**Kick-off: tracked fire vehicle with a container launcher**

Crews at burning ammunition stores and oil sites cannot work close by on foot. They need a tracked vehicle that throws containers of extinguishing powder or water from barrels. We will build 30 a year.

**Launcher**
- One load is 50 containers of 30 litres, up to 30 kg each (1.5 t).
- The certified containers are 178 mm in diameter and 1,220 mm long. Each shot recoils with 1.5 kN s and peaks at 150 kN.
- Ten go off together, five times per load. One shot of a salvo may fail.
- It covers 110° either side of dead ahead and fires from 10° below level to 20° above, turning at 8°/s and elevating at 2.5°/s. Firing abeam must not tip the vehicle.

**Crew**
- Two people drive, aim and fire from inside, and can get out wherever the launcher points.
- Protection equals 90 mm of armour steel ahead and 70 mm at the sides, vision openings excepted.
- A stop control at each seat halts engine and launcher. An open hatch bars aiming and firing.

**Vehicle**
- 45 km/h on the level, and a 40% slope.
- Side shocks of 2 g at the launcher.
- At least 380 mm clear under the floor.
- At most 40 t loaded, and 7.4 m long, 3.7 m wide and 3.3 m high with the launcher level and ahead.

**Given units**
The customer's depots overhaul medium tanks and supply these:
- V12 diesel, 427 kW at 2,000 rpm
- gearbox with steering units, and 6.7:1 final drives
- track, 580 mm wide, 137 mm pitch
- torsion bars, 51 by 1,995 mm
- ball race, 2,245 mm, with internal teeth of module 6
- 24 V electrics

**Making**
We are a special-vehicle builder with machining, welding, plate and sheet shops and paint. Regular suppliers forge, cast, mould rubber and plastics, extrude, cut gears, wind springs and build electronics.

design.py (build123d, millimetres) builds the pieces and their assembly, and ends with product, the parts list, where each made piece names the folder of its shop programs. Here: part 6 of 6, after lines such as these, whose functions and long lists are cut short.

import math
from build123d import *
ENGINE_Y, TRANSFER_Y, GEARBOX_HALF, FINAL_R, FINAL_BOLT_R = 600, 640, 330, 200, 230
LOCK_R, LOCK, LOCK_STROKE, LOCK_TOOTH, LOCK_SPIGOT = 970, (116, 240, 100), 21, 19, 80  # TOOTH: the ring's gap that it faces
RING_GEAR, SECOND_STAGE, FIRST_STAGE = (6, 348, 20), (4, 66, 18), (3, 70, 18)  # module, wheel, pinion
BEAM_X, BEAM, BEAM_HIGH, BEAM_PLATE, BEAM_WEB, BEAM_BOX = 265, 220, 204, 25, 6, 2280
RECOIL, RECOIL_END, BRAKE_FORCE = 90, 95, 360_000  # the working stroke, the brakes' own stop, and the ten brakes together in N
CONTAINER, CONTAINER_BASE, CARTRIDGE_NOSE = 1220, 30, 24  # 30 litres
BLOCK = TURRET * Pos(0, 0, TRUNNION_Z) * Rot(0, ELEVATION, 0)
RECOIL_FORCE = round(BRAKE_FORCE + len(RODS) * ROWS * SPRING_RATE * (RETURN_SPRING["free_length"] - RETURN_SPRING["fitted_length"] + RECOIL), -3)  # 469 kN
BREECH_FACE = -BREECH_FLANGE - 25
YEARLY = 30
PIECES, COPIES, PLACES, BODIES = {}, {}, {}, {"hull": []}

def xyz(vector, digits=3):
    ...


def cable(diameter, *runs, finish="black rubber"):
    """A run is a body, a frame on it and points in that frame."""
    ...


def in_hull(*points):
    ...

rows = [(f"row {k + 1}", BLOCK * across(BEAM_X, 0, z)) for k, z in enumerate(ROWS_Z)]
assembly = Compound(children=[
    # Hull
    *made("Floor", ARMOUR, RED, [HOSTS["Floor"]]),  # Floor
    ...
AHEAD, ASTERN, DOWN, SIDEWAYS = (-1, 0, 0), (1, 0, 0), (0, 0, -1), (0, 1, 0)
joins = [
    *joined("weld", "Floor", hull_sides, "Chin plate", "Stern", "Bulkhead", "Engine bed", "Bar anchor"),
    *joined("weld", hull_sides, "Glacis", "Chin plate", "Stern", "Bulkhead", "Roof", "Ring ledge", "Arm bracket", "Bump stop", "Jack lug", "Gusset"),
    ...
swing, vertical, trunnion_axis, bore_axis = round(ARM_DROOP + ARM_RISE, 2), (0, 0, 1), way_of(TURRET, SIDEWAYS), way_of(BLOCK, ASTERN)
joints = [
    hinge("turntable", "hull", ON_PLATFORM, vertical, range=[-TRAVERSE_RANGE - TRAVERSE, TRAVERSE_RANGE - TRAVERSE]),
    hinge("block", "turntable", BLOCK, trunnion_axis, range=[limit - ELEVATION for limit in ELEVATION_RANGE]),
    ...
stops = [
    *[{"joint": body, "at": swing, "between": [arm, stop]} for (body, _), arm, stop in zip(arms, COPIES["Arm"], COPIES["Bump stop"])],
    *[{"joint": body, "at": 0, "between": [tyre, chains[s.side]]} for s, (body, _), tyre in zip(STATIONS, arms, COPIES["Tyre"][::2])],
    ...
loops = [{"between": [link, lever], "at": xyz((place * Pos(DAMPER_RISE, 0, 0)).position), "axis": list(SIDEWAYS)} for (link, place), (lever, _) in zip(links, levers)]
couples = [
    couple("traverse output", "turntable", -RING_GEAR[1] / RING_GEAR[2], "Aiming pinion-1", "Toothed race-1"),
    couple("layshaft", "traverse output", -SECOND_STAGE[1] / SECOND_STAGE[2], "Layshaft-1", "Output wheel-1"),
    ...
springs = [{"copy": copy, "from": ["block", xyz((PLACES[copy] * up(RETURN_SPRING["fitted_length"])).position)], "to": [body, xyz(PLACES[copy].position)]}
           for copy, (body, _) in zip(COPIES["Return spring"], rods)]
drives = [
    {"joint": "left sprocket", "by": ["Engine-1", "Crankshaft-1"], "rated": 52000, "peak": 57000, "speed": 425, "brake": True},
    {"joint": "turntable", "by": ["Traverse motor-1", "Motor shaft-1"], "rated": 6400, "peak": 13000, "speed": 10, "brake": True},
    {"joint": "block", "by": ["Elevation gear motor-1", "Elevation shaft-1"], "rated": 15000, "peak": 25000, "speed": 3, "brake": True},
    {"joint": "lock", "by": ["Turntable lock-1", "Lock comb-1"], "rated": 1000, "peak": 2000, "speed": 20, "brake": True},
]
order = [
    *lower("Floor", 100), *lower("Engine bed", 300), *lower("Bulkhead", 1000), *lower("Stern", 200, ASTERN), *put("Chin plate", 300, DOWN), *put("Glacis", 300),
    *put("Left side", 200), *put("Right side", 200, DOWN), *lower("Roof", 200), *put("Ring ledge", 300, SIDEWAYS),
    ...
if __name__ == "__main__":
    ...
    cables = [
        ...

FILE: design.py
        # The preheater draws its air from the engine bay, and has its coolant and fuel from the engine
        cable(40, in_hull((3088, -460, 653), (3125, -460, 696), (3175, -460, 722), (3250, -460, 730))),
        *[cable(d, in_hull((3088, y, 653), (3125, y, 698), (3175, y, 722), (3260, y, 728), (3455, y, 728))) for d, y in ((25, -520), (25, -560), (8, -640))],
        cable(90, in_hull((3400, 640, 1160), (3400, ENGINE_Y, 1160))),
        cable(8, in_hull((3065, 85, 800), (3065, 125, 790), (3090, 75, 700), (3180, 60, 700), (3455, 60, 720))),
    ]

    # A salvo is two columns that lie about evenly about the middle, so that all five rows recoil together. It is fired with the turntable locked, on the nearest tooth (1 degree):
    # the lock takes 104 kN m, against 26 from the innermost pair, which lies 55 off, and 49 for each outer barrel that fails to fire.
    # The mount takes 469 kN at the end of the stroke: 360 from the brakes and 109 from the springs beside them. The girders then come to 165 to 205 MPa
    salvo = [{"move": {"lock": LOCK_STROKE}, "seconds": 0.2}, *[{"move": {body: stroke for body, _ in rows}, "seconds": seconds} for stroke, seconds in ((RECOIL, 0.2), (0, 0.5))],
             {"move": {"lock": 0}, "seconds": 0.2}]
    tooth = 360 / RING_GEAR[1]

    product = {
        "name": "Impulse MM-50 fire vehicle", "yearly": YEARLY, "pieces": PIECES, "bodies": BODIES, "joins": joins, "joints": joints, "stops": stops, "loops": loops,
        "couples": couples, "springs": springs, "drives": drives, "cables": cables, "order": order,
        "rolls": {"along": list(AHEAD), "wheels": [["wheel left 3", "Tyre-5"], ["wheel right 3", "Tyre-15"]], "driven_by": "wheel left 3"},
        "tools": [{"on": "Front wall-1", "at": xyz((BLOCK * Pos(BEAM_X + BREECH_FACE - CONTAINER / 2, 0, 0)).position), "payload_kg": 1500}],
        "show": [{"move": {"left sprocket": -240}, "seconds": 1.5}, {"move": {"turntable": 135 * tooth, "block": 11}, "seconds": 2.2}, *salvo,
                 {"move": {"turntable": 68 * tooth, "block": -9}, "seconds": 1.3}, *salvo],
        "spec": {"grams": 36_000_000, "size": [6630, None, None], "volts": 24, "hot": {"Preheater-1": 90, "Exhaust lagging-1": 130},
                 "loads": [{"on": "Front wall-1", "newtons": RECOIL_FORCE, "way": bore_axis}]},
    }
